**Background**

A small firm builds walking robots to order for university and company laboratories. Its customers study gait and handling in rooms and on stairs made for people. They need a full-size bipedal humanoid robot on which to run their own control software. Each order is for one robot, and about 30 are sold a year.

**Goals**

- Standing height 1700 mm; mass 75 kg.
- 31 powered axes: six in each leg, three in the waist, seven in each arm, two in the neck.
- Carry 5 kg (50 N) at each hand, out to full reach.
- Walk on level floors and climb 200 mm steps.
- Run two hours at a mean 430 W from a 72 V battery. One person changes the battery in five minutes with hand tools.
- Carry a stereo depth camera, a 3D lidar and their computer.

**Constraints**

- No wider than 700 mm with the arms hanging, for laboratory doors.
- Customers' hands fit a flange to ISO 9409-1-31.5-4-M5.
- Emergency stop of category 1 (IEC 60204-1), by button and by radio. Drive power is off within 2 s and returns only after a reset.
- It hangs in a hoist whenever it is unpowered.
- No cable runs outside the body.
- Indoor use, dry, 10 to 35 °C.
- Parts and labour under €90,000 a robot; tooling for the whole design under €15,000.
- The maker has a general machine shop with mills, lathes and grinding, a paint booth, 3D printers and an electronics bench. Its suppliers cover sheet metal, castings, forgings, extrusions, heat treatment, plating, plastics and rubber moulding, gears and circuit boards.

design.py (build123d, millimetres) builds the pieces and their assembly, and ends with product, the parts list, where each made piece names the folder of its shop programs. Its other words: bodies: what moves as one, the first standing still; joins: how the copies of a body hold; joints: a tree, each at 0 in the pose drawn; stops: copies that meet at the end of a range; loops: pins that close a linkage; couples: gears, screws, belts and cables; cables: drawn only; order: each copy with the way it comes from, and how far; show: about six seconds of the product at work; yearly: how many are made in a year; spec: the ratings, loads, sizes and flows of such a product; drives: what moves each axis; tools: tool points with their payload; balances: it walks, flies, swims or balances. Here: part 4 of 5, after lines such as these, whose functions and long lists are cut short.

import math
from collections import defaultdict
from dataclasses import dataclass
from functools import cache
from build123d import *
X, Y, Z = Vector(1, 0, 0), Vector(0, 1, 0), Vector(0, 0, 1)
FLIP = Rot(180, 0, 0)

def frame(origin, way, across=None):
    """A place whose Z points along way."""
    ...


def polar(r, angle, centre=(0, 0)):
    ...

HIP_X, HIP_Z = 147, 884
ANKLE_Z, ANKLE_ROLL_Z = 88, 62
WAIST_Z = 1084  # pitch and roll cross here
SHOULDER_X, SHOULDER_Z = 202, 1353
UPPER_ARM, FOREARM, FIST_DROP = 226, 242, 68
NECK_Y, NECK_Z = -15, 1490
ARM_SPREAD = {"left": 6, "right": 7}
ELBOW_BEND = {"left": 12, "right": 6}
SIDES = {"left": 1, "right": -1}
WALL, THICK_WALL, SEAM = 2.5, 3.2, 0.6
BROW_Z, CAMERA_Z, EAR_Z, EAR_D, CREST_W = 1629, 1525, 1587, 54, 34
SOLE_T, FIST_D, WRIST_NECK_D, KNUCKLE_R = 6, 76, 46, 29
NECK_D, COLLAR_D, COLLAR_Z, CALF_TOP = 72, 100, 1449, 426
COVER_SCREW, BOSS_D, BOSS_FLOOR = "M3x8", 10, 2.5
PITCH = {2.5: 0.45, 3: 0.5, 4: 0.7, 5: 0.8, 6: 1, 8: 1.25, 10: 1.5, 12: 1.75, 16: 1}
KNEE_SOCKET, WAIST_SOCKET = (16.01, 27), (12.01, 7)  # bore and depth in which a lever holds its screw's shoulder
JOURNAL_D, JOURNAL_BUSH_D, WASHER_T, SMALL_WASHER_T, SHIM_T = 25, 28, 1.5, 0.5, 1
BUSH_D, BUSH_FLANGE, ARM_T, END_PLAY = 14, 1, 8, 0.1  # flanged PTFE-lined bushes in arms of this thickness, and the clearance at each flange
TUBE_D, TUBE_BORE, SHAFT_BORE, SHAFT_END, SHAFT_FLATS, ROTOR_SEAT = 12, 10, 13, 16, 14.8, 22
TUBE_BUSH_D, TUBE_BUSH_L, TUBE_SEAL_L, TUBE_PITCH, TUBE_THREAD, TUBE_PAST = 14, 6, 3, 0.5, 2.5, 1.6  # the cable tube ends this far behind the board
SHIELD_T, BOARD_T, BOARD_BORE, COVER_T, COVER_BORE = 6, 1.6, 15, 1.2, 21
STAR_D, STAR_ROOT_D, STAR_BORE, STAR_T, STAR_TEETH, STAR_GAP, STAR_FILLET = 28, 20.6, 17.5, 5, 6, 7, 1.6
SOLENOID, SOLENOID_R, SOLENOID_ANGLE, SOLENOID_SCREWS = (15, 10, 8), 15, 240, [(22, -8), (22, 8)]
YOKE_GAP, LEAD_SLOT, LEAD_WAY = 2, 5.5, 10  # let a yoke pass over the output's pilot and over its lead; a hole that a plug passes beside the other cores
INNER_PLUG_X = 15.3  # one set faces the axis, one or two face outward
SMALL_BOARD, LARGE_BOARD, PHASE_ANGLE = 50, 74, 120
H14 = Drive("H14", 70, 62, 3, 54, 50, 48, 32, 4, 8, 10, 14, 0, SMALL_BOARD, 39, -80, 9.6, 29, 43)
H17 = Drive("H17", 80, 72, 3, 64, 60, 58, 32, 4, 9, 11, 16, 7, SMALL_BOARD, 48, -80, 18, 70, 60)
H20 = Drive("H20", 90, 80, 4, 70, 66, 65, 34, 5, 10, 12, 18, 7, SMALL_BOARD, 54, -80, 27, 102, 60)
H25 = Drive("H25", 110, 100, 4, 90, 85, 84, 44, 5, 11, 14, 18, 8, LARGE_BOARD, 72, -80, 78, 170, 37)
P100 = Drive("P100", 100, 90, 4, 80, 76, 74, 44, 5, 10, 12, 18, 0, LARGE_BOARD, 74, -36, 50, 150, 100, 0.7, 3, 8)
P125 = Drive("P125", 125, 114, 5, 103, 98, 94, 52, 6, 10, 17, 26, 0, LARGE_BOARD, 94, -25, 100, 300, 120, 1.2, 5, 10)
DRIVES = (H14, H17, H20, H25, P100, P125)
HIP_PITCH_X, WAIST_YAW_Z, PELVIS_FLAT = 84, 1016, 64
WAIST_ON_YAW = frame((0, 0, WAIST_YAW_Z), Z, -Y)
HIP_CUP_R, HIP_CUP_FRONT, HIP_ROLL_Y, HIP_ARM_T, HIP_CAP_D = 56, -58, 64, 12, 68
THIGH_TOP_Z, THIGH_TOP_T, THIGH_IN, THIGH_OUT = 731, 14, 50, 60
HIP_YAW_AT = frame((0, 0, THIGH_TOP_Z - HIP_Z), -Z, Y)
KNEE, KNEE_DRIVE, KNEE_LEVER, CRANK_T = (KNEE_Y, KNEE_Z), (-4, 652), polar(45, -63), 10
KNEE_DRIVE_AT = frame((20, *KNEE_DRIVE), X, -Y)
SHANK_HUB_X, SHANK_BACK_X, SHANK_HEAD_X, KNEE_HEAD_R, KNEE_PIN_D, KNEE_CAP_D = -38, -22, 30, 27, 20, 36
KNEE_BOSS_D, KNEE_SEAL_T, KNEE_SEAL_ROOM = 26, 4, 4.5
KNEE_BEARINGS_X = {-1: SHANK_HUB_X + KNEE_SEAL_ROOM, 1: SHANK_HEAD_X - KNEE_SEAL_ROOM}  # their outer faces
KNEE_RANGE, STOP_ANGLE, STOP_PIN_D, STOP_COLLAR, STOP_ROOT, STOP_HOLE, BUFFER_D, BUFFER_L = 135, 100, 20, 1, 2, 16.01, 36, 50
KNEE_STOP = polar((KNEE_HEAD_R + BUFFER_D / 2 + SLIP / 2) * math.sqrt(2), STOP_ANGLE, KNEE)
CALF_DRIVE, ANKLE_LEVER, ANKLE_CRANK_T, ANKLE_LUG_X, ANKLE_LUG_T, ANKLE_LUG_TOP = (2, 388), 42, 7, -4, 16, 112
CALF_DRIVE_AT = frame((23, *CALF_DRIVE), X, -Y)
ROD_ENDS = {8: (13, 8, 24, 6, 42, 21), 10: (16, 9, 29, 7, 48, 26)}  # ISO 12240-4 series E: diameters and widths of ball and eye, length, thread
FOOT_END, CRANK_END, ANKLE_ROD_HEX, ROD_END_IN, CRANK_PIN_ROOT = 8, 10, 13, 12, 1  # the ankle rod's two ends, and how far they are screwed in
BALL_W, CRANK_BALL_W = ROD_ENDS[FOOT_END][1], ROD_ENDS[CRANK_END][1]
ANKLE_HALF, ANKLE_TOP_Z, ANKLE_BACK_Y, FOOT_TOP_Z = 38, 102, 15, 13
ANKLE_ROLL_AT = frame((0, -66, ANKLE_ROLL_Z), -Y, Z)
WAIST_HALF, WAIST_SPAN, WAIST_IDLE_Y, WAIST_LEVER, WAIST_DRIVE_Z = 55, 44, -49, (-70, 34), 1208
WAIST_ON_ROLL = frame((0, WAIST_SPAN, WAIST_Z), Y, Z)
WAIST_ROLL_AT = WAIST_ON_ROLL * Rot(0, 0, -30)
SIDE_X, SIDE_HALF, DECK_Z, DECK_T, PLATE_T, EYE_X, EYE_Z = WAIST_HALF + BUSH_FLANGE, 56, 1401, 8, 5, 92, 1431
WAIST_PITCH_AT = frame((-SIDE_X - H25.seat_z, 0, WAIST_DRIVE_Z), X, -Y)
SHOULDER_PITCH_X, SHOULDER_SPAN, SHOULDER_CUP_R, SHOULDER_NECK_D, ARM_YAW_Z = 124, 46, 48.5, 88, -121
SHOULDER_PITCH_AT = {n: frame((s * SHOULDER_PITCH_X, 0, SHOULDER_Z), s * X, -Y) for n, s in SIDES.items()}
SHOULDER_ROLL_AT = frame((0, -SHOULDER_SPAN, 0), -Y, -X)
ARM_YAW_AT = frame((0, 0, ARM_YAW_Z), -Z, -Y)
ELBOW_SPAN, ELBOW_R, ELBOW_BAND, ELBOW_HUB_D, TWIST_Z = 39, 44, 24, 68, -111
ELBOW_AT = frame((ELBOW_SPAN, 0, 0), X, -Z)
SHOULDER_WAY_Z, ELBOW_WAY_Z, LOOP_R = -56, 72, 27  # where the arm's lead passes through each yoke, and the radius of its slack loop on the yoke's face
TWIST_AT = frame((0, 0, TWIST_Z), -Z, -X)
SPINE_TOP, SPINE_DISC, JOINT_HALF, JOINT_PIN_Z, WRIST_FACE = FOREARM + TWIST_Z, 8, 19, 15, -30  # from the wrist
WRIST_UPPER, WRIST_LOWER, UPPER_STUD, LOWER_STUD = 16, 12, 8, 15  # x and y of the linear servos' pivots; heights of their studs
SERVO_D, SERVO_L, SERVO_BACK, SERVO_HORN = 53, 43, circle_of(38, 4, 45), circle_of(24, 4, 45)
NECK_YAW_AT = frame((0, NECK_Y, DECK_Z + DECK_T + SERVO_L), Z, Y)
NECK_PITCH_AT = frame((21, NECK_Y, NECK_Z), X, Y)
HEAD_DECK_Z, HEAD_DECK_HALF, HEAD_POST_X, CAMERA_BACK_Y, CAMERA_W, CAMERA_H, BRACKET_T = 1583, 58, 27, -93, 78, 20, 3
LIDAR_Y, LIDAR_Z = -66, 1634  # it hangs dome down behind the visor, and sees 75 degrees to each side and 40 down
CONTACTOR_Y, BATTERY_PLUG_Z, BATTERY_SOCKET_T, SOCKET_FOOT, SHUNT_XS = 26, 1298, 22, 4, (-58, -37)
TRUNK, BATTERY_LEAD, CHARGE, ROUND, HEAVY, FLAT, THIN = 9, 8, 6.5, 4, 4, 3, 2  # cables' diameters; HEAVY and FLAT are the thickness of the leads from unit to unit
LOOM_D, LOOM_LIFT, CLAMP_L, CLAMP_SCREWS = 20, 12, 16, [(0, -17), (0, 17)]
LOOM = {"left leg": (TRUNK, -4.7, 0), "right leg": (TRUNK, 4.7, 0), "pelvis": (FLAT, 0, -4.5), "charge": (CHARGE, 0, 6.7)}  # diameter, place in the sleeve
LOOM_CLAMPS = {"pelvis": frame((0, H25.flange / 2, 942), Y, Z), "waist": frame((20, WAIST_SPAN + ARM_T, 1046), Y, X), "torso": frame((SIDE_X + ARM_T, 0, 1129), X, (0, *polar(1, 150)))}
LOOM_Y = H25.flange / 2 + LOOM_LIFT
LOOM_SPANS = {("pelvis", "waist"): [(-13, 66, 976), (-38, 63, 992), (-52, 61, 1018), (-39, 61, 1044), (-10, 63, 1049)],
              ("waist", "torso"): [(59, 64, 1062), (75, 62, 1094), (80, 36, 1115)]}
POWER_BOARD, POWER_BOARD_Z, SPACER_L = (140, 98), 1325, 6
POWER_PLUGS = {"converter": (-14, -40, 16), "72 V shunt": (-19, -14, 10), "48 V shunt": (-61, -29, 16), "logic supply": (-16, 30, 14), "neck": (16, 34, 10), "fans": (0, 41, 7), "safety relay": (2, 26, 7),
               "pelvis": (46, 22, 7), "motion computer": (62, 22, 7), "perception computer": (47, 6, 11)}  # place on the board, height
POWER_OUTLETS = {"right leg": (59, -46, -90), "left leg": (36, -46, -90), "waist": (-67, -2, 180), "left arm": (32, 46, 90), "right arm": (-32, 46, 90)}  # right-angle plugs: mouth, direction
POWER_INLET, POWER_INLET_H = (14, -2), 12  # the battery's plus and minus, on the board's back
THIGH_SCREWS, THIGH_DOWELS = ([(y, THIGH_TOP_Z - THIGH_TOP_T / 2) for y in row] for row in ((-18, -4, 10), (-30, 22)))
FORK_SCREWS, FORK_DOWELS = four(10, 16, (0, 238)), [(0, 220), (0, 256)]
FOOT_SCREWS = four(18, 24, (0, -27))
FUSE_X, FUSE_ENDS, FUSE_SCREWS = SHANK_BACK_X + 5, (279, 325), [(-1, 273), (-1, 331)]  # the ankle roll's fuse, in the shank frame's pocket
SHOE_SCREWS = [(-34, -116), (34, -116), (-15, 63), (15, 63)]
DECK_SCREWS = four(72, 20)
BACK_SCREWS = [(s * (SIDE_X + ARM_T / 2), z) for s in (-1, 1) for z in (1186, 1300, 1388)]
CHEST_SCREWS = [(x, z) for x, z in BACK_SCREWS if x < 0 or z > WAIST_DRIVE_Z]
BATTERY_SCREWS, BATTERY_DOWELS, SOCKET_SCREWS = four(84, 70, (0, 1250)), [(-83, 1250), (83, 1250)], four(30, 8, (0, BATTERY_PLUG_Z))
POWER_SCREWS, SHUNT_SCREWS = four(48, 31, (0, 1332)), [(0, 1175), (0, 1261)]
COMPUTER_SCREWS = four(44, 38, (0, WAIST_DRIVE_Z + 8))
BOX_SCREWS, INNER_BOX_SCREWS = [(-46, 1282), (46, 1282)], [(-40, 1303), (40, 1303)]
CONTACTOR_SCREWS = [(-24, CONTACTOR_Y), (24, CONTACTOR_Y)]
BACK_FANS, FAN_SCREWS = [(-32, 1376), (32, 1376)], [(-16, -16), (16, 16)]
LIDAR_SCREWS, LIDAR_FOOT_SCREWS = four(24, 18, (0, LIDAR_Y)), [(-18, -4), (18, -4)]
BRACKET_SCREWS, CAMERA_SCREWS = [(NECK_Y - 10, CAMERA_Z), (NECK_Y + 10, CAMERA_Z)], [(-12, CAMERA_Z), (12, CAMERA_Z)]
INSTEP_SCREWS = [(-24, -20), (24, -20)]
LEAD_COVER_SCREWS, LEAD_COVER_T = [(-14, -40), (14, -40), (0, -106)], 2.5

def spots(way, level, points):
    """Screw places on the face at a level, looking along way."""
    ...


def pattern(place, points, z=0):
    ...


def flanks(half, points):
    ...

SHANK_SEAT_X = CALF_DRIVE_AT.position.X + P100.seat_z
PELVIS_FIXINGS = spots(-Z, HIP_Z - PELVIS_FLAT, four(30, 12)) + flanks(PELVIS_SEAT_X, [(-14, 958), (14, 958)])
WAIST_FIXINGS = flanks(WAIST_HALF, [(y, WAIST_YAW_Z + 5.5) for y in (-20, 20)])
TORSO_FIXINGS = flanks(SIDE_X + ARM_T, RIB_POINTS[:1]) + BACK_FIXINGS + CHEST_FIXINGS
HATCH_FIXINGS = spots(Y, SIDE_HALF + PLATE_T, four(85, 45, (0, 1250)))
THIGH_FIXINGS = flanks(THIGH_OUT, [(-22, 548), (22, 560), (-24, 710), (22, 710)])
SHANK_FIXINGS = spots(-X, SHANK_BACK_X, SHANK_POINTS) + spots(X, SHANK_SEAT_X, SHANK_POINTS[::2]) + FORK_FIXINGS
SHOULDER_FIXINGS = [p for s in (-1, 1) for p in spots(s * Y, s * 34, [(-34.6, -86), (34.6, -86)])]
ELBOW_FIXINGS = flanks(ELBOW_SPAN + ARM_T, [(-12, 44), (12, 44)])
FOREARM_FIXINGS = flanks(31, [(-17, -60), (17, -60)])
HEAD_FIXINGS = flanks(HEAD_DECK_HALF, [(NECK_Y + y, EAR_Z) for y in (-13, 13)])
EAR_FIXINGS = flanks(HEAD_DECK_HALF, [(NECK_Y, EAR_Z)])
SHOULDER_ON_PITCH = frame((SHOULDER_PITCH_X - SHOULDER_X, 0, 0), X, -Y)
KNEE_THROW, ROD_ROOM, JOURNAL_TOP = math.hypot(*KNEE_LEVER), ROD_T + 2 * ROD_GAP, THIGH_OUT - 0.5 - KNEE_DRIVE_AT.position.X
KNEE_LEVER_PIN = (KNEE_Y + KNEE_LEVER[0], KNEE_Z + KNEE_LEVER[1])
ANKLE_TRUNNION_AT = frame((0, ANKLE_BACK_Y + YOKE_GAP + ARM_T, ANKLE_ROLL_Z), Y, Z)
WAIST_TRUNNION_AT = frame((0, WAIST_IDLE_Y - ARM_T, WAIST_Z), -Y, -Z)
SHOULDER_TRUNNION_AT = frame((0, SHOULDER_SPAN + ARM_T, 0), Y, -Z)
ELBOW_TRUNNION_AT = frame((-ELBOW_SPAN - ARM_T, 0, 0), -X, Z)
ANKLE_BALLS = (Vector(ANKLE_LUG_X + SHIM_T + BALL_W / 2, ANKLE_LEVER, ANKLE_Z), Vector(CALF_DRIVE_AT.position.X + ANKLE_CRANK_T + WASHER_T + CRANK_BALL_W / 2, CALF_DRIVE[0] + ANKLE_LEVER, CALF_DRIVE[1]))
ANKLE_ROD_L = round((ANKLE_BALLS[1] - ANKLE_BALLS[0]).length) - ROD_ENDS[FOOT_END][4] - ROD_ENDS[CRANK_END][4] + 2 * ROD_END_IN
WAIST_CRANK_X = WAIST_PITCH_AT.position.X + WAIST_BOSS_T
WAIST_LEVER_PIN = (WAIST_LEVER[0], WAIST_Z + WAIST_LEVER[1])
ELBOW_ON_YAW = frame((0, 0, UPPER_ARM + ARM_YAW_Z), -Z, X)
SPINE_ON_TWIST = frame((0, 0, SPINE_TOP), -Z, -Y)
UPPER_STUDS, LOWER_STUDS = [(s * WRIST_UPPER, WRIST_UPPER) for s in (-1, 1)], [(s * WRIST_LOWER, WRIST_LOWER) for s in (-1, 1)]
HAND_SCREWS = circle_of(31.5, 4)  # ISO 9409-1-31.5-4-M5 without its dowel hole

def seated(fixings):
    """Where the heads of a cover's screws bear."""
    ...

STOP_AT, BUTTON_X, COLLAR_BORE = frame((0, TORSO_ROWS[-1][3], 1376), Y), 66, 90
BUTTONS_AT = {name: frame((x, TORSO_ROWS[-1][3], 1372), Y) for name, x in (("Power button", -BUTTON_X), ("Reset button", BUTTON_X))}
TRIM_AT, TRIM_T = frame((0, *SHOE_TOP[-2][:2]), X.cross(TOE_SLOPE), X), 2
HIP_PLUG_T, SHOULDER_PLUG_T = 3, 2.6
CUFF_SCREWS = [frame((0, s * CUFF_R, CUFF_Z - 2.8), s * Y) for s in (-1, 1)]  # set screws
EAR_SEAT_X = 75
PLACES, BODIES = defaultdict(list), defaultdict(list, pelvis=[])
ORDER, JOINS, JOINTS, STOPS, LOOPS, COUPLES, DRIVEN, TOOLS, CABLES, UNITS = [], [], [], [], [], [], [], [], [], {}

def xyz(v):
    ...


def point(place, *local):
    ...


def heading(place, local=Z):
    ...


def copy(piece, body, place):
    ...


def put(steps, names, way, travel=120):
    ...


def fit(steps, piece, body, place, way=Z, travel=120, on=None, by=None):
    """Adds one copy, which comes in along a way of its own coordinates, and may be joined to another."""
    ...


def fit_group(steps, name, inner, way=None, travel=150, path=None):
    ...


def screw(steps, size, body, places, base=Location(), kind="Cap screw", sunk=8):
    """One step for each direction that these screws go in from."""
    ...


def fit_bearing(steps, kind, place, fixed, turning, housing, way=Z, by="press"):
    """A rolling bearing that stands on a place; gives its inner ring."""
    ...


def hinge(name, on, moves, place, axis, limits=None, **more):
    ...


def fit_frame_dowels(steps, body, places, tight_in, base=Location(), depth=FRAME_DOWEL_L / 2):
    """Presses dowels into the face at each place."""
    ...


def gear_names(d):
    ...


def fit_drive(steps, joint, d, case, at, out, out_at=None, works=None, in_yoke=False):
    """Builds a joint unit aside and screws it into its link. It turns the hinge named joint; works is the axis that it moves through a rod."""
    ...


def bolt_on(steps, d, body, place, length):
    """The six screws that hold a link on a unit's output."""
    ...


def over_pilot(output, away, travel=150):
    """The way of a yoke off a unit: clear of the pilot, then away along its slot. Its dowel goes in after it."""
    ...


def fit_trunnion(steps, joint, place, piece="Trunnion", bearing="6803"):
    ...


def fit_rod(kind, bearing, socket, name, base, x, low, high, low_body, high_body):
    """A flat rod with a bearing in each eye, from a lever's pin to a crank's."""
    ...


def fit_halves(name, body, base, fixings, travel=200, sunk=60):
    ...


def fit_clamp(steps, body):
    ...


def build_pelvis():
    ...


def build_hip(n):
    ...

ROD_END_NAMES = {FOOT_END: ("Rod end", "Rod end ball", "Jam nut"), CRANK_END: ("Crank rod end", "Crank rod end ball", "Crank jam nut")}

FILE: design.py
def build_ankle(n, steps):
    shank, ankle, foot, at, block = f"{n} shank", f"{n} ankle", f"{n} foot", LEGS[n], []
    cup = fit(block, "Ankle block", ankle, at)
    fit_bearing(block, "6003", at * frame((0, ANKLE_BACK_Y, ANKLE_ROLL_Z), -Y), ankle, foot, cup, -Z)
    fit_drive(block, f"{n} ankle roll", H17, ankle, at * ANKLE_ROLL_AT, foot, in_yoke=True)  # its board pulses the leg's 72 V down to the 48 V of motor and brake
    block.append({"put": [copy("Ankle yoke", foot, at)], "path": [xyz(m) for m in over_pilot(ANKLE_ROLL_AT, -Z)]})
    fit_trunnion(block, f"{n} ankle roll", at * ANKLE_TRUNNION_AT, "Ankle trunnion", "6003")
    bolt_on(block, H17, foot, at * ANKLE_ROLL_AT, 10)
    fit(block, "Instep cover", ankle, at)
    screw(block, COVER_SCREW, ankle, spots(Z, ANKLE_TOP_Z + BOSS_FLOOR, INSTEP_SCREWS), at)
    fit_group(steps, ankle, block, -Z)
    for place in flanks(ANKLE_HALF, [(0, ANKLE_Z)]):
        fit(steps, "Ankle pin", ankle, at * place, Z, 30)

    body, crank_body, rod, (low, high) = f"{n} ankle rod", f"{n} ankle crank", [], ANKLE_BALLS
    along = (high - low).normalized()
    side = (X - along * along.X).normalized()
    start = low + along * (ROD_ENDS[FOOT_END][4] - ROD_END_IN)
    fit(rod, "Ankle rod", body, at * frame(start, along, side) * Rot(0, 0, 30))
    for size, centre, face, way, carrier in ((FOOT_END, low, start, along, ankle), (CRANK_END, high, start + along * ANKLE_ROD_L, -along, crank_body)):
        end, ball, nut = ROD_END_NAMES[size]
        fit(rod, nut, body, at * frame(face, -way, side) * Rot(0, 0, 30), Z, 25)
        put(rod, [copy(end, body, at * frame(centre, way, side)), copy(ball, carrier, at * frame(centre, X))], -way, 25)
    lug = at * frame((ANKLE_LUG_X, ANKLE_LEVER, ANKLE_Z), X)
    behind = lug * Pos(0, 0, -ANKLE_LUG_T) * FLIP
    fit(steps, "Shim", ankle, lug, Z, 10)
    fit(steps, "Ball spacer", crank_body, at * frame(high - X * (CRANK_BALL_W / 2 + WASHER_T), X), Z, 15)
    fit_group(steps, body, rod, path=[X * (CRANK_BALL_W + 2), Y * 80])
    fit(steps, "Rod end pin", ankle, behind * FLIP, Z, 40)
    for piece, z in (("Shim", 0), ("Washer M6", SHIM_T), ("Nut M6", SHIM_T + 1.6)):
        fit(steps, piece, ankle, behind * Pos(0, 0, z), Z, 12)
    fit(steps, "Ball washer", crank_body, at * frame(high + X * CRANK_BALL_W / 2, X), Z, 10)
    screw(steps, "M4x6", crank_body, [frame(high + X * (CRANK_BALL_W / 2 + WASHER_T), X)], at, "Button screw")
    JOINTS.append({"name": body, "type": "ball", "on": crank_body, "moves": body, "at": point(at, high), "axis": xyz(along)})
    LOOPS.append({"between": [body, ankle], "type": "ball", "at": point(at, low)})


def build_leg(n):
    thigh, shank, foot, at, lower, stop = f"{n} thigh", f"{n} shank", f"{n} foot", LEGS[n], [], []
    knee_crank, ankle_crank = f"{n} knee crank", f"{n} ankle crank"
    hinge(f"{n} knee", thigh, shank, at * Pos(0, *KNEE), X, (0, KNEE_RANGE))
    hinge(f"{n} ankle pitch", shank, f"{n} ankle", at * Pos(0, 0, ANKLE_Z), X, (-45, 30))
    hinge(f"{n} ankle roll", f"{n} ankle", foot, at * Pos(0, 0, ANKLE_ROLL_Z), Y, (-25, 25))
    hinge(knee_crank, thigh, knee_crank, at * KNEE_DRIVE_AT, Z)
    hinge(ankle_crank, shank, ankle_crank, at * CALF_DRIVE_AT, Z)
    top = fit(ORDER, "Thigh top", thigh, at, -Z)
    bolt_on(ORDER, P100, thigh, at * Pos(0, 0, HIP_Z) * HIP_YAW_AT, 16)
    fit(ORDER, "Thigh frame", thigh, at, -Z)
    fit_frame_dowels(ORDER, thigh, spots(-X, -THIGH_IN, THIGH_DOWELS), top, at)
    screw(ORDER, "M6x16", thigh, spots(-X, -THIGH_IN - 4, THIGH_SCREWS), at)
    output = at * frame(KNEE_DRIVE_AT.position, X, Vector(0, *KNEE_LEVER))
    fit_drive(ORDER, knee_crank, P125, thigh, at * KNEE_DRIVE_AT, knee_crank, output, f"{n} knee")
    fit(ORDER, "Knee crank", knee_crank, output, Z, 50)
    bolt_on(ORDER, P125, knee_crank, output, 12)

    bone = fit(lower, "Shank frame", shank, at)
    fit_bearing(lower, "32004", at * frame((KNEE_BEARINGS_X[-1], *KNEE), X), shank, thigh, bone, -Z)
    fit(lower, "Knee spacer", thigh, at * frame(((SHANK_HUB_X + SHANK_HEAD_X) / 2, *KNEE), X), Z, 50)
    fit_bearing(lower, "32004", at * frame((KNEE_BEARINGS_X[1], *KNEE), -X), shank, thigh, bone, -Z)
    for x, way in ((SHANK_HUB_X, -X), (SHANK_HEAD_X, X)):
        fit(lower, "Knee seal", shank, at * frame((x, *KNEE), way), Z, 20, bone, "press")
    output = at * frame(CALF_DRIVE_AT.position, X, Y)
    fit_drive(lower, ankle_crank, P100, shank, at * CALF_DRIVE_AT, ankle_crank, output, f"{n} ankle pitch")
    fit(lower, "Ankle crank", ankle_crank, output, Z, 50)
    bolt_on(lower, P100, ankle_crank, output, 10)
    fit(lower, "Fuse block", shank, at, X, 30)
    screw(lower, "M3x8", shank, spots(X, FUSE_X + 3, FUSE_SCREWS), at)
    fork = fit(lower, "Ankle fork", shank, at, X)
    fit_frame_dowels(lower, shank, spots(X, SHANK_SEAT_X, FORK_DOWELS), bone, at)
    screw(lower, "M6x20", shank, spots(X, SHANK_SEAT_X + 7, FORK_SCREWS), at)
    for place in flanks(ANKLE_HALF + END_PLAY, [(0, ANKLE_Z)]):
        fit(lower, "Flanged bush", shank, at * place, -Z, 20, fork, "press")
    build_ankle(n, lower)
    fit_group(ORDER, shank, lower, path=[X * (KNEE_SEAL_ROOM + 1), -Y * 150])
    pin = fit(stop, "Knee stop pin", thigh, at * frame((0, *KNEE_STOP), X))
    buffer = fit(stop, "Knee buffer", thigh, at * frame((-BUFFER_L / 2, *KNEE_STOP), X), Z, 90, pin, "press")
    fit_group(ORDER, f"{n} knee stop", stop, X, 120)
    STOPS.extend({"joint": f"{n} knee", "at": end, "between": [bone, buffer]} for end in (0, KNEE_RANGE))

    crank_pin = (KNEE_DRIVE[0] + KNEE_LEVER[0], KNEE_DRIVE[1] + KNEE_LEVER[1])
    fit_rod("Knee", "Rod bush", KNEE_SOCKET, f"{n} knee", at, SHANK_HEAD_X, KNEE_LEVER_PIN, crank_pin, shank, knee_crank)
    fit(ORDER, "Pin washer", knee_crank, at * frame((SHANK_HEAD_X + ROD_ROOM, *crank_pin), X), Z, 20)
    screw(ORDER, "M6x10", knee_crank, spots(X, SHANK_HEAD_X + ROD_ROOM + WASHER_T, [crank_pin]), at, "Button screw")
    cheek = []
    fit(cheek, "Journal bush", thigh, at * frame((THIGH_IN, *KNEE_DRIVE), X), Z, 20, fit(cheek, "Thigh cheek", thigh, at), "press")
    fit_group(ORDER, f"{n} cheek", cheek, X, 60)
    fit(ORDER, "Knee pin", thigh, at * frame((0, *KNEE), SIDES[n] * X), Z, 130)
    fit_frame_dowels(ORDER, thigh, spots(X, THIGH_IN, THIGH_DOWELS), top, at)
    screw(ORDER, "M6x16", thigh, spots(X, THIGH_IN + 4, THIGH_SCREWS), at)
    for place in flanks(THIGH_OUT, [KNEE]):
        fit(ORDER, "Knee cap", thigh, at * place, Z, 20)
        screw(ORDER, "M8x16", thigh, [place * Pos(0, 0, 5.5)], at, "Flat screw")


def fit_shoe(n):
    foot, at, shoe = f"{n} foot", LEGS[n], []
    plate = fit(shoe, "Foot plate", foot, at)
    upper = fit(shoe, "Shoe", foot, at)
    screw(shoe, "2.9x13", foot, spots(-Z, SOLE_T + 4, SHOE_SCREWS), at, "Tapping screw")
    fit(shoe, "Instep trim", foot, at * TRIM_AT, Z, 20, upper, "glue")
    fit(shoe, "Sole", foot, at, -Z, 20, plate, "glue")
    fit_group(ORDER, foot, shoe, -Z)
    screw(ORDER, "M6x14", foot, spots(-Z, SOLE_T, FOOT_SCREWS), at, "Flat screw")


def build_torso():
    centre = Pos(0, 0, WAIST_Z)
    hinge("waist roll", "waist", "waist block", centre, Y, (-15, 15))
    hinge("waist pitch", "waist block", "torso", centre, X, (-10, 40))
    hinge("waist crank", "torso", "waist crank", WAIST_PITCH_AT, Z)
    fit(ORDER, "Waist yoke", "waist", Pos())
    bolt_on(ORDER, H25, "waist", WAIST_ON_YAW, 12)
    block = []
    cup = fit(block, "Waist block", "waist block", Pos())
    fit_bearing(block, "6003", frame((0, WAIST_IDLE_Y + YOKE_GAP, WAIST_Z), Y), "waist block", "waist", cup, -Z)
    fit_drive(block, "waist roll", H25, "waist block", WAIST_ROLL_AT, "waist", WAIST_ON_ROLL, in_yoke=True)
    fit_group(ORDER, "waist block", block, path=over_pilot(WAIST_ON_ROLL * FLIP, Z))
    fit_trunnion(ORDER, "waist roll", WAIST_TRUNNION_AT, "Ankle trunnion", "6003")  # the waist shares the ankles' heavy pivot
    bolt_on(ORDER, H25, "waist", WAIST_ON_ROLL, 10)
    fit_clamp(ORDER, "waist")

    for n, turn in (("right", Rot(0, 0, 180)), ("left", Pos())):
        side, pivot = [], turn * frame((WAIST_HALF, 0, WAIST_Z), X)
        fit(side, "Flanged bush", "torso", pivot, -Z, 20, fit(side, "Torso side", "torso", turn), "press")
        fit(side, "Converter" if n == "right" else "Motion computer", "torso", Pos(), SIDES[n] * X)
        screw(side, "M4x10", "torso", spots(X, SIDE_X + ARM_T + 3, BOX_SCREWS), turn)
        fit(side, "Logic converter" if n == "right" else "Safety relay", "torso", Pos(), -SIDES[n] * X)
        screw(side, "M4x10", "torso", spots(-X, SIDE_X - 3, INNER_BOX_SCREWS), turn)
        hinge(f"{n} shoulder pitch", "torso", f"{n} shoulder", Pos(SHOULDERS[n].position), X, (-170, 60))
        fit_drive(side, f"{n} shoulder pitch", H20, "torso", SHOULDER_PITCH_AT[n], f"{n} shoulder", SHOULDERS[n] * SHOULDER_ON_PITCH)
        fit(side, "Shoulder ring", "torso", SHOULDER_PITCH_AT[n], Z, 20, f"Output bearing H20-{len(PLACES['Output bearing H20'])}", "glue")
        if n == "right":
            output = frame(WAIST_PITCH_AT.position, X, Vector(0, *WAIST_LEVER))
            fit_drive(side, "waist crank", H25, "torso", WAIST_PITCH_AT, "waist crank", output, "waist pitch")
            fit(side, "Waist crank", "waist crank", output, Z, 40)
            bolt_on(side, H25, "waist crank", output, 10)
        else:
            fit(side, "Perception computer", "torso", Pos(), -X)
            screw(side, "M4x16", "torso", spots(X, SIDE_X + ARM_T, COMPUTER_SCREWS))
            fit_clamp(side, "torso")
        fit_group(ORDER, f"{n} side", side, SIDES[n] * X)
        fit(ORDER, "Trunnion pin", "waist block", pivot * Pos(0, 0, -END_PLAY), Z, 30)
        if n == "right":
            crank_pin = (WAIST_LEVER[0], WAIST_DRIVE_Z + WAIST_LEVER[1])
            fit_rod("Waist", "Needle bearing", WAIST_SOCKET, "waist", Pos(), WAIST_CRANK_X, WAIST_LEVER_PIN, crank_pin, "waist block", "waist crank")
            fit(ORDER, "Waist rod pin", "waist crank", frame((WAIST_CRANK_X - WAIST_SOCKET[1], *crank_pin), X), Z, 40)

    face, bay = SIDE_HALF + PLATE_T, []
    fit_frame_dowels(bay, "torso", spots(Y, face, BATTERY_DOWELS), fit(bay, "Back plate", "torso", Pos()), depth=PLATE_T)
    fit(bay, "Battery socket", "torso", Pos(), -Y)
    screw(bay, "M3x8", "torso", spots(-Y, SIDE_HALF - SOCKET_FOOT, SOCKET_SCREWS))
    fit_group(ORDER, "battery bay", bay, Y)
    fit(ORDER, "Chest plate", "torso", Pos(), -Y)
    screw(ORDER, "M4x10", "torso", spots(Y, face, BACK_SCREWS) + spots(-Y, -face, CHEST_SCREWS), kind="Flat screw")
    for x in SHUNT_XS:
        fit(ORDER, "Shunt regulator", "torso", Pos(x, 0, 0), -Y)
        seats = [Pos(x, 0, 0) * p for p in spots(-Y, -face - 3, SHUNT_SCREWS)]
        put(ORDER, [copy("Washer M3", "torso", p) for p in seats], -Y, 20)  # the screws end short of the torso's side
        screw(ORDER, "M3x8", "torso", [p * Pos(0, 0, SMALL_WASHER_T) for p in seats])
    put(ORDER, [copy("Spacer", "torso", p) for p in spots(-Y, -face, POWER_SCREWS)], -Y, 20)
    fit(ORDER, "Power board", "torso", POWER_AT)
    screw(ORDER, "M3x12", "torso", spots(-Y, -face - SPACER_L - BOARD_T, POWER_SCREWS))
    for x, z in BACK_FANS:
        fit(ORDER, "Fan", "torso", Pos(x, face, z), Y)
        screw(ORDER, "M3x16", "torso", spots(Y, face + 10, FAN_SCREWS), Pos(x, 0, z))


def fit_servo(steps, joint, case, out, at):
    put(steps, parts := [copy("Neck servo", case, at), copy("Neck servo horn", out, at)], heading(at), 60)
    DRIVEN.append({"joint": joint, "by": parts, "rated": 2.5, "peak": 7, "speed": 240})


def build_head():
    hinge("neck yaw", "torso", "neck", NECK_YAW_AT, Z, (-70, 70))
    hinge("neck pitch", "neck", "head", Pos(0, NECK_Y, NECK_Z), X, (-25, 40))
    deck, head, lidar, camera = [], [], [], []
    fit(deck, "Shoulder deck", "torso", Pos())
    fit_servo(deck, "neck yaw", "torso", "neck", NECK_YAW_AT)
    screw(deck, "M3x12", "torso", pattern(NECK_YAW_AT * FLIP, SERVO_BACK, SERVO_L + DECK_T))
    fit(deck, "Contactor", "torso", Pos(), -Z)
    screw(deck, "M4x10", "torso", spots(-Z, DECK_Z - 3, CONTACTOR_SCREWS))
    fit_group(ORDER, "deck", deck, Z)
    screw(ORDER, "M6x16", "torso", spots(Z, DECK_Z + DECK_T, DECK_SCREWS))
    put(ORDER, [copy("Lifting eye", "torso", Pos(s * EYE_X, 0, EYE_Z)) for s in (-1, 1)], Z, 30)
    fit(ORDER, "Neck yoke", "neck", Pos())
    screw(ORDER, "M3x8", "neck", pattern(NECK_YAW_AT, SERVO_HORN, 3))
    fit_servo(ORDER, "neck pitch", "neck", "head", NECK_PITCH_AT)
    screw(ORDER, "M3x8", "neck", pattern(NECK_PITCH_AT * FLIP, SERVO_BACK, SERVO_L + 3))
    fit(head, "Head frame", "head", Pos())
    fit(lidar, "Lidar bracket", "head", Pos())
    fit(lidar, "Lidar", "head", Pos(), -Z)
    screw(lidar, "M3x8", "head", spots(Z, LIDAR_Z + BRACKET_T, LIDAR_SCREWS))
    fit_group(head, "lidar", lidar, Z)
    fit(camera, "Camera bracket", "head", Pos())
    put(camera, [copy("Depth camera", "head", Pos()), copy("Camera glass", "head", Pos())], -Y, 30)
    screw(camera, "M3x8", "head", spots(Y, CAMERA_BACK_Y + BRACKET_T, CAMERA_SCREWS))
    fit_group(head, "camera", camera, X)
    screw(head, "M3x8", "head", spots(Z, HEAD_DECK_Z + DECK_T + BRACKET_T, LIDAR_FOOT_SCREWS) + spots(X, HEAD_POST_X + BRACKET_T, BRACKET_SCREWS))
    fit_group(ORDER, "head", head, Z)
    screw(ORDER, "M3x8", "head", pattern(NECK_PITCH_AT, SERVO_HORN, 3))


def build_arm(n):
    shoulder, upper, elbow, forearm, wrist = (f"{n} {link}" for link in ("shoulder", "upper arm", "elbow yoke", "forearm", "wrist"))
    at, arm, yoke, fore = SHOULDERS[n], ARMS[n], ELBOWS[n], FOREARMS[n]
    hinge(f"{n} shoulder roll", shoulder, upper, arm, -SIDES[n] * Y, (-10 - ARM_SPREAD[n], 150 - ARM_SPREAD[n]))
    hinge(f"{n} arm yaw", upper, elbow, arm * ARM_YAW_AT, -Z, (-90, 90))
    hinge(f"{n} elbow", elbow, forearm, yoke, -X, (-ELBOW_BEND[n], 130 - ELBOW_BEND[n]))
    hinge(f"{n} forearm twist", forearm, wrist, fore * TWIST_AT, -Z, (-90, 90))
    cup = fit(ORDER, "Shoulder housing", shoulder, at, X)
    bolt_on(ORDER, H20, shoulder, at * SHOULDER_ON_PITCH, 30)
    fit_bearing(ORDER, "6803", arm * frame((0, SHOULDER_SPAN - YOKE_GAP, 0), -Y), shoulder, upper, cup, -Z)
    output = arm * frame((0, -SHOULDER_SPAN, 0), -Y, Z)
    fit_drive(ORDER, f"{n} shoulder roll", H20, shoulder, at * SHOULDER_ROLL_AT, upper, output, in_yoke=True)
    ORDER.append({"put": [copy("Shoulder yoke", upper, arm)], "path": [xyz(m) for m in over_pilot(output, heading(arm, -Z))]})
    fit_trunnion(ORDER, f"{n} shoulder roll", arm * SHOULDER_TRUNNION_AT)
    bolt_on(ORDER, H20, upper, output, 10)
    fit_drive(ORDER, f"{n} arm yaw", H17, upper, arm * ARM_YAW_AT, elbow, yoke * ELBOW_ON_YAW)
    fit(ORDER, "Elbow yoke", elbow, yoke, -Z, 40)
    bolt_on(ORDER, H17, elbow, yoke * ELBOW_ON_YAW, 16)

    lower = []
    barrel = fit(lower, "Elbow housing", forearm, fore)
    fit_bearing(lower, "6803", fore * frame((YOKE_GAP - ELBOW_SPAN, 0, 0), X), forearm, elbow, barrel, -Z)
    fit_drive(lower, f"{n} elbow", H17, forearm, fore * ELBOW_AT, elbow, yoke * ELBOW_AT, in_yoke=True)
    fit_drive(lower, f"{n} forearm twist", H14, forearm, fore * TWIST_AT, wrist, WRISTS[n] * SPINE_ON_TWIST)
    build_wrist(n, lower)
    fit_group(ORDER, forearm, lower, path=[*over_pilot(yoke * ELBOW_AT * FLIP, heading(yoke, -Z), 40), -Y * 150])
    fit_trunnion(ORDER, f"{n} elbow", yoke * ELBOW_TRUNNION_AT)
    bolt_on(ORDER, H17, elbow, yoke * ELBOW_AT, 10)


def build_wrist(n, steps):
    wrist, cross, hand, at = f"{n} wrist", f"{n} wrist cross", f"{n} hand", WRISTS[n]
    axes = (f"{n} wrist pitch", f"{n} wrist roll")
    hinge(axes[0], wrist, cross, at, X, (-45, 45))  # each axis alone; the range is a cone, 30 each with both together
    hinge(axes[1], cross, hand, at, Y, (-45, 45), after={f"{n} shoulder roll": 5})  # the fist hangs close to the hip
    fit(steps, "Wrist spine", wrist, at, -Z, 30)
    bolt_on(steps, H14, wrist, at * SPINE_ON_TWIST, 14)
    put(steps, [hub := copy("Upper wrist fork", wrist, at), copy("Wrist cross", cross, at), copy("Lower wrist fork", hand, at * FLIP * Rot(0, 0, 90))], heading(at, -Z), 20)
    fit(steps, "Cross pin", wrist, at * frame((-8, 0, JOINT_PIN_Z), X), Z, 20, hub, "press")
    for upper, lower, axis, other in zip(UPPER_STUDS, LOWER_STUDS, axes, axes[::-1]):
        top, low = Vector(*upper, SPINE_TOP - SPINE_DISC - UPPER_STUD), Vector(lower)
        case, rod, spider, along, pins = f"{axis} servo", f"{axis} rod", f"{axis} cross", at * frame(top, top - low), (top - low).cross(X).normalized()
        parts = [copy("Linear servo", case, along), copy("Linear servo rod", rod, at * frame(low, top - low, pins))]
        ends = [copy("Servo cross", spider, at * frame(low, X.cross(pins), X)), copy("Servo fork", hand, at * Pos(low) * FLIP)]
        put(steps, [copy("Upper ball stud", wrist, at * Pos(top)), *parts, *ends], heading(at, -Z), 20)
        hinge(spider, hand, spider, at * Pos(low), X)
        JOINTS.append({"name": case, "type": "ball", "on": wrist, "moves": case, "at": point(at, top), "axis": xyz(heading(along))})
        JOINTS.append({"name": rod, "type": "slide", "on": case, "moves": rod, "at": point(along, 0, 0, -70), "axis": xyz(heading(along)), "range": [-18, 18]})
        LOOPS.append({"between": [rod, spider], "at": point(at, low), "axis": xyz(heading(at, pins))})
        DRIVEN.append({"joint": axis, "by": parts, "with": other, "rated": 6, "peak": 10, "speed": 240})  # two rods of an estimated 420 N at 12 mm; the lever is 0.7 of that at 45 degrees
    fit(steps, "Wrist knuckle", hand, at, -Z, 40)
    screw(steps, "M8x12", hand, spots(-Z, WRIST_FACE + 7, [(0, 0)]), at, "Button screw")
    screw(steps, "M3x10", hand, spots(-Z, -LOWER_STUD - 6, LOWER_STUDS), at)

def close_covers():
    for n in SIDES:
        fit(ORDER, "Hip plug", f"{n} hip", HIPS[n], X, 20)
        screw(ORDER, "M3x6", f"{n} hip", [frame((HIP_CUP_R + HIP_PLUG_T, 0, 0), X)], HIPS[n], "Flat screw")
        fit(ORDER, "Hip lead cover", f"{n} hip yoke", centre := LEGS[n] * Pos(0, 0, HIP_Z), Y, 20)
        screw(ORDER, "M3x8", f"{n} hip yoke", spots(Y, HIP_ROLL_Y + HIP_ARM_T + LEAD_COVER_T, LEAD_COVER_SCREWS), centre, "Flat screw")
        fit(ORDER, "Kneecap", f"{n} shank", LEGS[n], -Y)
        fit_halves("Shank", f"{n} shank", LEGS[n], SHANK_FIXINGS)
        fit_halves("Thigh", f"{n} thigh", LEGS[n], THIGH_FIXINGS)
        fit_shoe(n)
    fit_halves("Pelvis", "pelvis", Pos(), PELVIS_FIXINGS)
    fit_halves("Waist", "waist", Pos(), WAIST_FIXINGS)
    back = []
    shell = fit(back, "Torso back", "torso", Pos())
    for button, place in {"Stop button": STOP_AT, **BUTTONS_AT}.items():
        fit(back, button, "torso", place, Z, 40)
        fit(back, "Panel nut", "torso", place * Pos(0, 0, -THICK_WALL), -Z, 140)
    fit_group(ORDER, "back", back, Y)
    chest = fit(ORDER, "Torso front", "torso", Pos(), -Y, 200)
    screw(ORDER, COVER_SCREW, "torso", seated(TORSO_FIXINGS), sunk=90)
    fit(ORDER, "Battery", "torso", Pos(), Y)  # the three buttons are plugged first, through the empty bay
    screw(ORDER, "M5x8", "torso", spots(Y, SIDE_HALF + PLATE_T + 3, BATTERY_SCREWS), sunk=80)
    fit(ORDER, "Battery hatch", "torso", Pos(), Y)
    screw(ORDER, COVER_SCREW, "torso", seated(HATCH_FIXINGS), sunk=90)
    for half, turn in ((chest, 0), (shell, 180)):
        ORDER.append({"put": [name := copy("Collar", "torso", place := Pos(0, NECK_Y, COLLAR_Z) * Rot(0, 0, turn))], "path": [[0, 0, 3.5], xyz(heading(place, -Y) * 120)]})
        JOINS.append([name, half, "glue"])
    fit(ORDER, "Belly panel", "torso", Pos(), -Y, 60, chest, "glue")
    face = fit_halves("Helmet", "head", Pos(), HEAD_FIXINGS)
    fit(ORDER, "Visor", "head", Pos(), -Y, 100, face, "glue")
    for n, s in SIDES.items():
        fit(ORDER, f"{n.title()} crown window", "head", Pos(), Z, 80, face, "glue")
        fit(ORDER, "Ear", "head", frame((s * EAR_SEAT_X, NECK_Y, EAR_Z), s * X), Z, 30)
    screw(ORDER, COVER_SCREW, "head", seated(EAR_FIXINGS), sunk=35)


def close_arm(n):
    fit(ORDER, "Shoulder plug", f"{n} shoulder", SHOULDERS[n], X, 20)
    screw(ORDER, "M3x6", f"{n} shoulder", [frame((SHOULDER_CUP_R + SHOULDER_PLUG_T, 0, 0), X)], SHOULDERS[n], "Flat screw")
    for turn in (Pos(), Rot(0, 0, 180)):
        fit(ORDER, "Shoulder cover", f"{n} upper arm", ARMS[n] * turn, -Y)
        fit(ORDER, "Elbow cover", f"{n} elbow yoke", ELBOWS[n] * turn, X, 30)
    screw(ORDER, COVER_SCREW, f"{n} upper arm", seated(SHOULDER_FIXINGS), ARMS[n])
    screw(ORDER, COVER_SCREW, f"{n} elbow yoke", seated(ELBOW_FIXINGS), ELBOWS[n])
    fit_halves("Forearm", f"{n} forearm", FOREARMS[n], FOREARM_FIXINGS, 45, 8)
    fit(ORDER, "Cuff", f"{n} forearm", WRISTS[n], -Z, 60)
    screw(ORDER, "M3x4", f"{n} forearm", [p * Pos(0, 0, -0.5) for p in CUFF_SCREWS], FOREARMS[n], "Set screw")
    core = fit(ORDER, "Fist core", f"{n} hand", WRISTS[n], -Z, 20)
    screw(ORDER, "M5x12", f"{n} hand", spots(-Z, WRIST_FACE - 5, HAND_SCREWS), WRISTS[n])
    fist = fit(ORDER, "Fist", f"{n} hand", WRISTS[n], -Z, 60, core, "press")
    TOOLS.append({"on": fist, "at": point(WRISTS[n], 0, 0, -FIST_DROP), "payload_kg": 5})


# The links as drawn. The right hip and shoulder housings are the left ones turned over, and the hip yokes are mirrored; all else in a limb is the same on both sides.
LEGS = {n: Pos(s * HIP_X, 0, 0) for n, s in SIDES.items()}
HIPS = {n: Pos(s * HIP_X, 0, HIP_Z) * Rot(0, 90 - 90 * s, 0) for n, s in SIDES.items()}
SHOULDERS = {n: Pos(s * SHOULDER_X, 0, SHOULDER_Z) * Rot(0, 90 - 90 * s, 0) for n, s in SIDES.items()}
ARMS = {n: Pos(s * SHOULDER_X, 0, SHOULDER_Z) * Rot(0, -s * ARM_SPREAD[n], 0) for n, s in SIDES.items()}
ELBOWS = {n: ARMS[n] * Pos(0, 0, -UPPER_ARM) for n in SIDES}
FOREARMS = {n: ELBOWS[n] * Rot(-ELBOW_BEND[n], 0, 0) for n in SIDES}
WRISTS = {n: FOREARMS[n] * Pos(0, 0, -FOREARM) for n in SIDES}
POWER_AT = frame((0, -SIDE_HALF - PLATE_T - SPACER_L, POWER_BOARD_Z), -Y, X)

build_pelvis()
for side_name in SIDES:
    build_hip(side_name)
for side_name in reversed(SIDES):
    build_leg(side_name)
build_torso()
build_head()
close_covers()
for side_name in SIDES:
    build_arm(side_name)
    close_arm(side_name)


# ================================================================ cables
BEND = 3.3  # radius, in diameters
FAN_POLES = [(-3.75, "red"), (-1.25, "black"), (1.25, "red"), (3.75, "black")]  # along a four-pole plug


def cable(d, *runs, finish="black rubber"):
    """Lays a cable round the corners of its runs, each (body, place, corners)."""
    bodies, points = zip(*((body, (place * Pos(p)).position) for body, place, corners in runs for p in corners))
    legs = [b - a for a, b in zip(points, points[1:])]
    cuts = [0, *(BEND * d * math.tan(math.radians(a.get_angle(b)) / 2) for a, b in zip(legs, legs[1:])), 0]
    room = [min(1, (leg.length - 0.2) / max(cuts[k] + cuts[k + 1], 0.1)) for k, leg in enumerate(legs)]
    through = [(bodies[0], points[0], legs[0])]
    for k in range(1, len(legs)):
        a, b, cut = legs[k - 1].normalized(), legs[k].normalized(), cuts[k] * min(room[k - 1:k + 1])
        cosine = (a + b).length / 2
        through += [(bodies[k], points[k] + shift * cut, way) for shift, way in ((-a, a), ((b - a) / (2 + 2 * cosine), a + b), (b, b))]
    through.append((bodies[-1], points[-1], legs[-1]))
    CABLES.append({"d": d, "finish": finish, "through": [[body, xyz(p), xyz(way.normalized())] for body, p, way in through]})


def outer_plug(joint, reach, which=0, centred=False):
    """The last run of a cable into a plug at the rim of a unit's board."""
    u = UNITS[joint]
    x, y = u.d.outer_plugs[which]
    return u.case, u.at, [(x + reach, 0 if centred or u.d.board == SMALL_BOARD else y, u.d.plug_z), (x, y, u.d.plug_z)]


def inner_plug(joint):
    """The last run from a unit's axis into the plug that faces it."""
    u = UNITS[joint]
    return u.case, u.at, [(-3.3, 0, u.d.plug_z - (0 if u.d.wave else 3.2)), (INNER_PLUG_X, u.d.inner_plug_y, u.d.plug_z)]


def power_plug(name, d, aside=0):
    u, v, height = POWER_PLUGS[name]
    return "torso", POWER_AT, [(u + aside, v, BOARD_T + height + z) for z in (BEND * d + 0.5, 0)]


def power_outlet(name, reach):
    """The first run of a limb's lead, along the board and over its edge."""
    u, v, angle = POWER_OUTLETS[name]
    return "torso", POWER_AT, [(*polar(r, angle, (u, v)), BOARD_T + 4.8) for r in (0, reach)]


def out_of(run):
    return *run[:2], run[2][::-1]


def on(body, *corners):
    return body, Pos(), corners


def wire_units():
    for u in UNITS.values():
        d = u.d
        cable(THIN if d.wave else FLAT, (u.case, u.at, [(*d.phases, d.shield_z + 1), (*d.phases, d.back_z + (-2 if d.brake else 2)), (*d.phase_pad, d.board_z)]), finish="yellow plastic")
        if d.brake:
            level = d.back_z - 5
            cable(1, (u.case, u.at * d.brake_at, [(27.5, -SOLENOID[1] / 2, 5)]), (u.case, u.at, [*((*polar(28, a), level) for a in (280, 312)), (*d.brake_lead, level), (*d.brake_lead, d.board_z)]), finish="red plastic")


def through_waist(name):
    """The runs of a lead in the loom, from the pelvis's clamp to the torso's."""
    mouths = {body: [(at * Pos(s * CLAMP_L / 2, 0, LOOM_LIFT)).position for s in (-1, 1)] for body, at in LOOM_CLAMPS.items()}
    ways = {body: heading(at, X) for body, at in LOOM_CLAMPS.items()}
    line, steps = [], 10
    for (low, high), points in LOOM_SPANS.items():
        span = Edge.make_spline([mouths[low][1], *map(Vector, points), mouths[high][0]], [ways[low], ways[high]])
        line += [(low if k < steps / 2 else high, span @ (k / steps), span % (k / steps)) for k in range(steps + 1)]
    line.append(("torso", mouths["torso"][1] + ways["torso"] * CLAMP_L, ways["torso"]))
    runs, side = [], Y
    for body, centre, way in line:
        side = side - way * side.dot(way)
        runs.append(on(body, Plane(centre, side, way).from_local_coords(LOOM[name][1:])))
    return runs


def wire_leg(n, s):
    at, hip = LEGS[n], LEGS[n] * Pos(0, 0, HIP_Z)
    pelvis, board, (_, mouth) = outer_plug(f"{n} hip pitch", 0, 1)
    cable(TRUNK, (pelvis, board, [mouth]), on(pelvis, (0, LOOM_Y + LOOM[f"{n} leg"][1], 919 + 2 * s)), *through_waist(f"{n} leg"),
          on("torso", (76, -71 - 6 * s, 1170 - 2 * s)), out_of(power_outlet(f"{n} leg", 12)))
    cable(HEAVY, out_of(inner_plug(f"{n} hip pitch")), (f"{n} hip", HIPS[n], [(-60, 2, 0)]), outer_plug(f"{n} hip roll", 18, centred=True))
    cable(HEAVY, out_of(inner_plug(f"{n} hip roll")), (f"{n} hip yoke", hip, [(0, 73.5, 0), (0, 73.5, -91), (0, 58, -91)]), outer_plug(f"{n} hip yaw", 10))
    cable(HEAVY, out_of(inner_plug(f"{n} hip yaw")), (f"{n} thigh", at, [(0, 0, 720), (0, -48, 720), (-56, -44, 716)]), outer_plug(f"{n} knee", 20))
    # Two bights behind the kneecap give the length that winds onto the shank's hub as the knee bends
    cable(HEAVY, out_of(outer_plug(f"{n} knee", 20, 1)), (f"{n} thigh", at, [(-56, -50, 570), (-36, -42, 564), (-32, -19, 560), (-31, -19, 526), (-31, -51, 520)]),
          (f"{n} shank", at, [(-31, -51, 484), (-32, 9, 458), (-34, 5, 433), (-38, -45, 424)]), outer_plug(f"{n} ankle pitch", 13.5))
    ankle, board, (_, mouth) = outer_plug(f"{n} ankle roll", 0)
    terminal, (low, high) = FUSE_X + 16, FUSE_ENDS
    cable(HEAVY, out_of(outer_plug(f"{n} ankle pitch", 13.5, 1)), (f"{n} shank", at, [(-29, -46, 350), (terminal, -46, high - 5), (terminal, -9, high - 5)]))
    cable(FLAT, (f"{n} shank", at, [(terminal, -9, low + 3), (terminal, -30, low), (0, -27, 192), (14, 10, 165)]), (ankle, at, [(0, -4, 123)]), (ankle, board, [mouth]))


def slack_loop(joint, way, face):
    """A lead leaves its unit through the tube, which it twists in, and lies in a loose turn on the yoke's face, which winds up and out as the joint moves.
    It is laid untwisted at mid-range. way is the angle at which it runs off."""
    u = UNITS[joint]
    turn = [(*polar(LOOP_R, way + 45 * k), face) for k in range(6, 0, -1)]
    return out_of(inner_plug(joint)), (u.out, u.out_at, [(0, 0, face), (*polar(LOOP_R - 4, way - 45), face), *turn])


def wire_arm(n, s):
    cable(FLAT, power_outlet(f"{n} arm", 11), on("torso", (s * 32, -48, 1382)), outer_plug(f"{n} shoulder pitch", 19))
    cable(FLAT, out_of(inner_plug(f"{n} shoulder pitch")), (f"{n} shoulder", SHOULDERS[n], [(-39, 0, 0)]), outer_plug(f"{n} shoulder roll", 17.5))
    y, x = SHOULDER_SPAN + ARM_T + 3, ELBOW_SPAN + ARM_T + 2.2
    cable(FLAT, *slack_loop(f"{n} shoulder roll", 180, y - SHOULDER_SPAN), (f"{n} upper arm", ARMS[n], [(0, -y, -38), (0, -y, SHOULDER_WAY_Z - 2.5)]), outer_plug(f"{n} arm yaw", 13.5))
    cable(FLAT, *slack_loop(f"{n} elbow", 180, x - ELBOW_SPAN), (f"{n} elbow yoke", ELBOWS[n], [(x, 0, 35), (x, 0, ELBOW_WAY_Z + 3), (0, 0, ELBOW_WAY_Z)]), inner_plug(f"{n} arm yaw"))
    cable(FLAT, out_of(outer_plug(f"{n} elbow", 9)), outer_plug(f"{n} forearm twist", 11))
    u, back = WRIST_UPPER, WRIST_UPPER + 9
    cable(THIN, out_of(inner_plug(f"{n} forearm twist")), (f"{n} wrist", WRISTS[n], [(0, -2, SPINE_TOP - 3.4), (0, 32, SPINE_TOP - 3), (8, 31, 104), (u, back, 90)]))
    cable(THIN, (f"{n} wrist", WRISTS[n], [(u, back, 84), (8, 31, 70), (-8, 31, 70), (-u, back, 84)]))


def wire_waist():
    groove, way = WAIST_SPAN + ARM_T - FLAT / 2, WAIST_YAW_Z + 3.2
    cable(FLAT, power_outlet("waist", 19), on("torso", (-86, -68, 1255), (-95, -58, 1236)), outer_plug("waist pitch", 18))
    cable(FLAT, out_of(outer_plug("waist pitch", 18, 1)), on("torso", (-85, -60, 1164), (-45, -60, 1158)), on("waist block", (-19, -31, 1150)), outer_plug("waist roll", 9, 1))
    cable(FLAT, out_of(inner_plug("waist roll")), on("waist", (0, groove, WAIST_Z), (0, groove, way), (0, 0, way)), inner_plug("waist yaw"))
    x = -LOOM["charge"][2]
    cable(CHARGE, on("pelvis", (-14, 73, HIP_Z - 4), (-14, 73, 890), (-11, LOOM_Y, 920), (x, LOOM_Y, 932)), *through_waist("charge"),
          on("torso", (69, -60, 1164), (40, -59, 1200), (38, -59, 1278), (12, -32, 1284), (12, 12, BATTERY_PLUG_Z), (12, SIDE_HALF - BATTERY_SOCKET_T, BATTERY_PLUG_Z)))
    x, round_yaw_unit = -LOOM["pelvis"][2], [(*polar(63, a), 969) for a in (-45, -15, 15, 45)]
    cable(FLAT, on("pelvis", (6, -63, 948), (6, -63, 969), *round_yaw_unit, (26, 60, 969), (26, 64, 923), (x, LOOM_Y, 923)), *through_waist("pelvis"),
          on("torso", (82, -70, 1169), (70, -87, 1260), (60, -87, 1305)), power_plug("pelvis", FLAT))
    for (_, colour), x in zip(FAN_POLES, (-4, 4)):
        cable(1, on("pelvis", (x, -67, 934), (x, -72, 934), (x, -72, HIP_Z + 20)), finish=f"{colour} plastic")


def wire_torso():
    low, mouth, top, z = DECK_Z - 50, SIDE_HALF - BATTERY_SOCKET_T, BATTERY_PLUG_Z + 14, BATTERY_PLUG_Z
    (plus, minus), inlet, box = POWER_INLET, POWER_AT.position.Y + POWER_INLET_H, SIDE_X - 22

    def over_board(name, d=FLAT, aside=0):
        """From a plug over the board's upper edge and through the chest plate."""
        run = out_of(power_plug(name, d))
        x, y, _ = point(POWER_AT, run[2][-1])
        return run, on("torso", (x + aside, y, 1380), (x + aside, -45, 1380))

    cable(BATTERY_LEAD, on("torso", (-6, 39, top), (-6, 39, low)), finish="red rubber")
    cable(BATTERY_LEAD, on("torso", (plus, 22, low), (plus, 22, POWER_BOARD_Z), (plus, inlet, POWER_BOARD_Z)), finish="red rubber")
    cable(BATTERY_LEAD, on("torso", (minus, mouth, z), (minus, 12, z), (minus, -32, POWER_BOARD_Z), (minus, inlet, POWER_BOARD_Z)))
    cable(HEAVY, out_of(power_plug("converter", HEAVY)), on("torso", (-62, -101, 1284), (-80, -76, 1284), (-80, -54, 1284)))
    for name, x in zip(("48 V shunt", "72 V shunt"), SHUNT_XS):
        cable(FLAT, out_of(power_plug(name, FLAT)), on("torso", (x, -89, 1274), (x, -82, 1256)), finish="red rubber")
    cable(FLAT, on("torso", (-16, mouth, z), (-16, 15, z), (-box, 15, z)), finish="red rubber")
    cable(FLAT, *over_board("logic supply"), on("torso", (-36, -12, 1360), (-40, -12, 1315)))
    cable(ROUND, out_of(power_plug("motion computer", ROUND)), on("torso", (80, -84, 1296), (80, -38, 1292)))
    cable(FLAT, out_of(power_plug("perception computer", FLAT)), on("torso", (24, -92, 1300), (24, -84, 1250), (30, -53, 1250)))
    cable(FLAT, on("torso", (74, -38, 1235), (74, -60, 1235), (50, -64, 1235), (50, -53, 1235)), finish="blue plastic")

    # The stop circuit. Each button's lead has a bight, so that it is plugged in the open bay
    cable(THIN, *over_board("safety relay", THIN, 8), on("torso", (40, -30, 1340), (40, -28, 1315)), finish="orange plastic")
    cable(THIN, on("torso", (38, 20, 1315), (34, CONTACTOR_Y, 1366), (19, CONTACTOR_Y, 1366)), finish="orange plastic")
    cable(THIN, on("torso", (0, 103, 1376), (0, 92, 1376), (50, 96, 1360), (50, 78, 1360), (3, 78, 1373), (3, 50, 1373), (44, 46, 1345), (44, 29, 1330), (44, 29, 1315)), finish="orange plastic")
    cable(THIN, on("torso", (BUTTON_X, 103, 1372), (BUTTON_X, 84, 1372), (4, 84, 1358), (4, 70, 1367), (4, 50, 1367), (38, 44, 1342), (38, 29, 1330), (38, 29, 1315)), finish="orange plastic")
    cable(THIN, on("torso", (-BUTTON_X, 103, 1372), (-BUTTON_X, 84, 1372), (-4, 84, 1358), (-4, 70, 1367), (-4, 50, 1367), (-17, 49, 1345), (-17, 49, top)), finish="orange plastic")
    for pole, colour in FAN_POLES:
        s, up = math.copysign(1, pole), 1 if colour == "red" else -1
        way = [(x, y, 1384 + up) for x, y in ((pole, -83), (pole, -30), (24 * s, 10), (24 * s, 44), (4 * s, 53), (4 * s, 62))]
        cable(1, out_of(power_plug("fans", THIN, pole)), on("torso", *way, (8 * s, 67, 1384 + 4 * up), (12 * s, 67, 1384 + 4 * up)), finish=f"{colour} plastic")
    cable(FLAT, *over_board("neck"), on("torso", neck(42, 0, 1385), neck(42, 0, 1422), neck(SERVO_D / 2, 0, 1422)))


def neck(r, angle, z):
    return *polar(r, angle, (0, NECK_Y)), z


def neck_loop(s, r):
    """A bight round the front (-1) or back (1) of the yaw servo, which rolls along as the head turns."""
    return (on("torso", neck(r, s * 55, 1415), neck(r, s * 85, 1415), neck(r, s * 115, 1415), neck(r, s * 115, 1442)),
            on("neck", neck(r, s * 85, 1442), neck(r - 3, s * 50, 1442)))


def wire_head():
    cable(THIN, on("torso", neck(SERVO_D / 2, 25, 1415), neck(32, 35, 1415)), *neck_loop(1, 33), on("neck", neck(30, 30, 1450), neck(29, 50, 1468), (12, NECK_Y + 18, NECK_Z - 19.5)))
    ends = {-1: [(35, NECK_Y - 4, 1505), (42, NECK_Y + 4, 1540), (35, -60, CAMERA_Z), (35, CAMERA_BACK_Y, CAMERA_Z)],
            1: [(36, NECK_Y + 8, 1505), (38, 28, 1550), (38, 24, 1612), (48, -30, 1612), (48, -52, 1612), (32.5, -52, 1612)]}
    for s, end in ends.items():
        cable(ROUND, on("torso", (28, NECK_Y + s * 6, 1272), (28, NECK_Y + s * 6, 1340), neck(42, s * 14, 1390), neck(42, s * 14, 1417)), *neck_loop(s, 40),
              on("neck", neck(32, s * 9, 1444), neck(31, s * 9, 1480)), on("head", *end))


wire_units()
for side_name, side_sign in SIDES.items():
    wire_leg(side_name, side_sign)
    wire_arm(side_name, side_sign)
wire_waist()
wire_torso()
wire_head()


# ================================================================ pieces
ALLOY, STEEL = "aluminium 7075-T6", "alloy steel 42CrMo4"
GREY, DARK, WHITE, SHOE_GREY = "#737a88 paint", "#5d6075 paint", "#e2dfe3 paint", "#525e69 paint"
GREY_METAL, BLACK_METAL = "#737a88 anodised aluminium", "#1b1d24 anodised aluminium"


def made(material, finish, *names, **more):
    return {name: {"folder": name.lower().replace(" ", "_"), "material": material, "finish": finish, **more} for name in names}


def threads(places, size, depth, male=False, pitch=None):
    return [{"male": male, "d": size, "pitch": pitch or PITCH[size], "from": xyz(p.position), "to": point(p, 0, 0, -depth)} for p in places]


def bought(name, grams, finish="steel", **more):
    return {"bought": name, "grams": grams, "finish": finish, **more}


# Grams as drawn, in steel, in aluminium for the gear case and at 5.2 g/cm3 for the wound stator, of:
# output bearing, output flange, gear case, fixed gear, slow gear, fast gear, stator, rotor
DRIVE_GRAMS = {H14: (109, 105, 36, 59, 14, 32, 86, 31), H17: (143, 150, 47, 84, 21, 53, 145, 68), H20: (198, 197, 65, 104, 26, 74, 196, 86),
               H25: (288, 330, 101, 185, 42, 152, 330, 121), P100: (235, 322, 76, 77, 89, 44, 265, 103), P125: (358, 514, 150, 204, 227, 60, 632, 212)}  # with lobes and rollers


def drive_pieces(d):
    n, (race, flange, case, gear, slow, fast, stator, rotor) = d.name, DRIVE_GRAMS[d]
    reducer = f"{'strain wave' if d.wave else 'two-disc cycloidal'} reducer {n}, {-d.ratio}:1, {d.peak} Nm peak, hollow, sealed, with crossed-roller output bearing"
    torque = d.peak / -d.ratio / (0.7 if d.wave else 0.9)
    motor = f"frameless torque motor {d.stator} x {d.motor}, {48 if d.wave else 72} V, {torque:.1f} Nm peak, {-d.ratio * d.rpm} rpm"
    clutch = f"tolerance ring {SHAFT_END} x {STAR_BORE} x {STAR_T}, slips at {d.peak / -d.ratio:.1f} Nm"
    return {**made(ALLOY, BLACK_METAL, f"Drive housing {n}"), **made(ALLOY, "aluminium", f"End shield {n}"), **made(STEEL, "steel", f"Rotor shaft {n}"),
            **made("stainless steel 304", "stainless steel", f"Cable tube {n}", threads=threads([Pos(0, 0, d.tube_z) * FLIP], TUBE_D, TUBE_THREAD, True, TUBE_PITCH)),
            **made("PA12", "black plastic", f"Drive cover {n}"),
            f"Output bearing {n}": bought(reducer, race, "blackened steel"), f"Gear case {n}": bought(reducer, case, BLACK_METAL, material=ALLOY),
            **{f"{seal} {n}": bought(reducer, grams, "black rubber", material="rubber NBR") for seal, grams in (("Lip seal", 3), ("Tube seal", 1))},
            f"Output flange {n}": bought(reducer, flange, threads=threads(pattern(Pos(), d.outputs), d.out_bolt, -d.web_z)),
            **{f"{name} {n}": bought(reducer, grams, "blackened steel") for name, grams in zip(gear_names(d), (gear, slow, fast))},
            f"Stator {n}": bought(motor, stator, "copper"), f"Rotor {n}": bought(motor, rotor),
            **({f"Tolerance ring {n}": bought(clutch, 0.5)} if d.brake else {})}


def rod_end_pieces(size, end_grams, ball_grams):
    (end, ball, _), (*_, length, thread), name = ROD_END_NAMES[size], ROD_ENDS[size], f"rod end M{size}, male, series E"
    return {end: bought(name, end_grams, threads=threads([Pos(0, 0, length)], size, thread, True)), ball: bought(name, ball_grams)}


STANDARDS = {"Cap screw": "ISO4762", "Flat screw": "ISO10642", "Button screw": "ISO7380", "Set screw": "ISO4026", "Tapping screw": "TAPPING"}
SERVO = "geared servo actuator 53 x 43, 48 V, 7 Nm peak, with driver and encoder"
LINEAR = "linear servo actuator 18 x 115 with roller screw, a ball end and a cardan end, driver and encoder, 48 V, 420 N peak, 50 mm/s, stroke 36"
UNIVERSAL = "universal joint 16 x 38, one hub bored 10, one tapped M8"
STOP = "emergency stop switch 16 mm with keyed plug, two NC contacts, 24 V"
BUTTON = "push button 16 mm with keyed plug, 24 V"
CAMERA = "stereo depth camera 78 x 20 x 22, USB 5 V 2 W"
PIECES = {
    **{name: piece for d in DRIVES for name, piece in drive_pieces(d).items()},
    **made(ALLOY, GREY_METAL, "Pelvis block", "Left hip yoke", "Right hip yoke", "Hip cap", "Trunnion", "Ankle trunnion", "Thigh top", "Thigh frame", "Thigh cheek", "Shank frame", "Ankle fork", "Ankle block",
           "Foot plate", "Waist yoke", "Waist block", "Waist crank", "Waist rod", "Torso side", "Shoulder deck", "Shoulder housing", "Shoulder yoke", "Elbow yoke", "Elbow housing",
           "Wrist knuckle", "Fist core", "Cuff", "Neck yoke", "Head frame"),
    **made(ALLOY, BLACK_METAL, "Hip housing", "Knee cap"),
    **made(ALLOY, "aluminium", "Ankle yoke", "Ankle rod", "Knee spacer", "Knee stop pin"),
    **made(STEEL, "steel", "Knee crank"),
    **made(STEEL, "blackened steel", "Ankle crank", "Knee rod", "Knee pin", "Wrist spine", "Brake star"),
    **made("aluminium 6061-T6", "aluminium", "Back plate", "Chest plate"),
    **made("aluminium 5052-H32", "aluminium", "Camera bracket", "Lidar bracket"),
    **made("aluminium 5052-H32", "polished aluminium", "Instep trim"),
    **made("PA12", WHITE, "Torso front", "Torso back", "Battery hatch", "Collar", "Helmet front", "Ear", "Waist back"),
    **made("PA12", WHITE, "Helmet back", inside="black plastic"),
    **made("PA12", GREY, "Pelvis front", "Pelvis back", "Hip lead cover", "Thigh back", "Kneecap", "Shank front", "Shank back", "Shoulder cover", "Elbow cover", "Forearm front", "Forearm back"),
    **made("PA12", DARK, "Belly panel", "Waist front", "Thigh front"),
    **made("PA12", SHOE_GREY, "Shoe", "Instep cover"),
    **made("PA12", "black plastic", "Shoulder ring", "Hip plug", "Shoulder plug"),
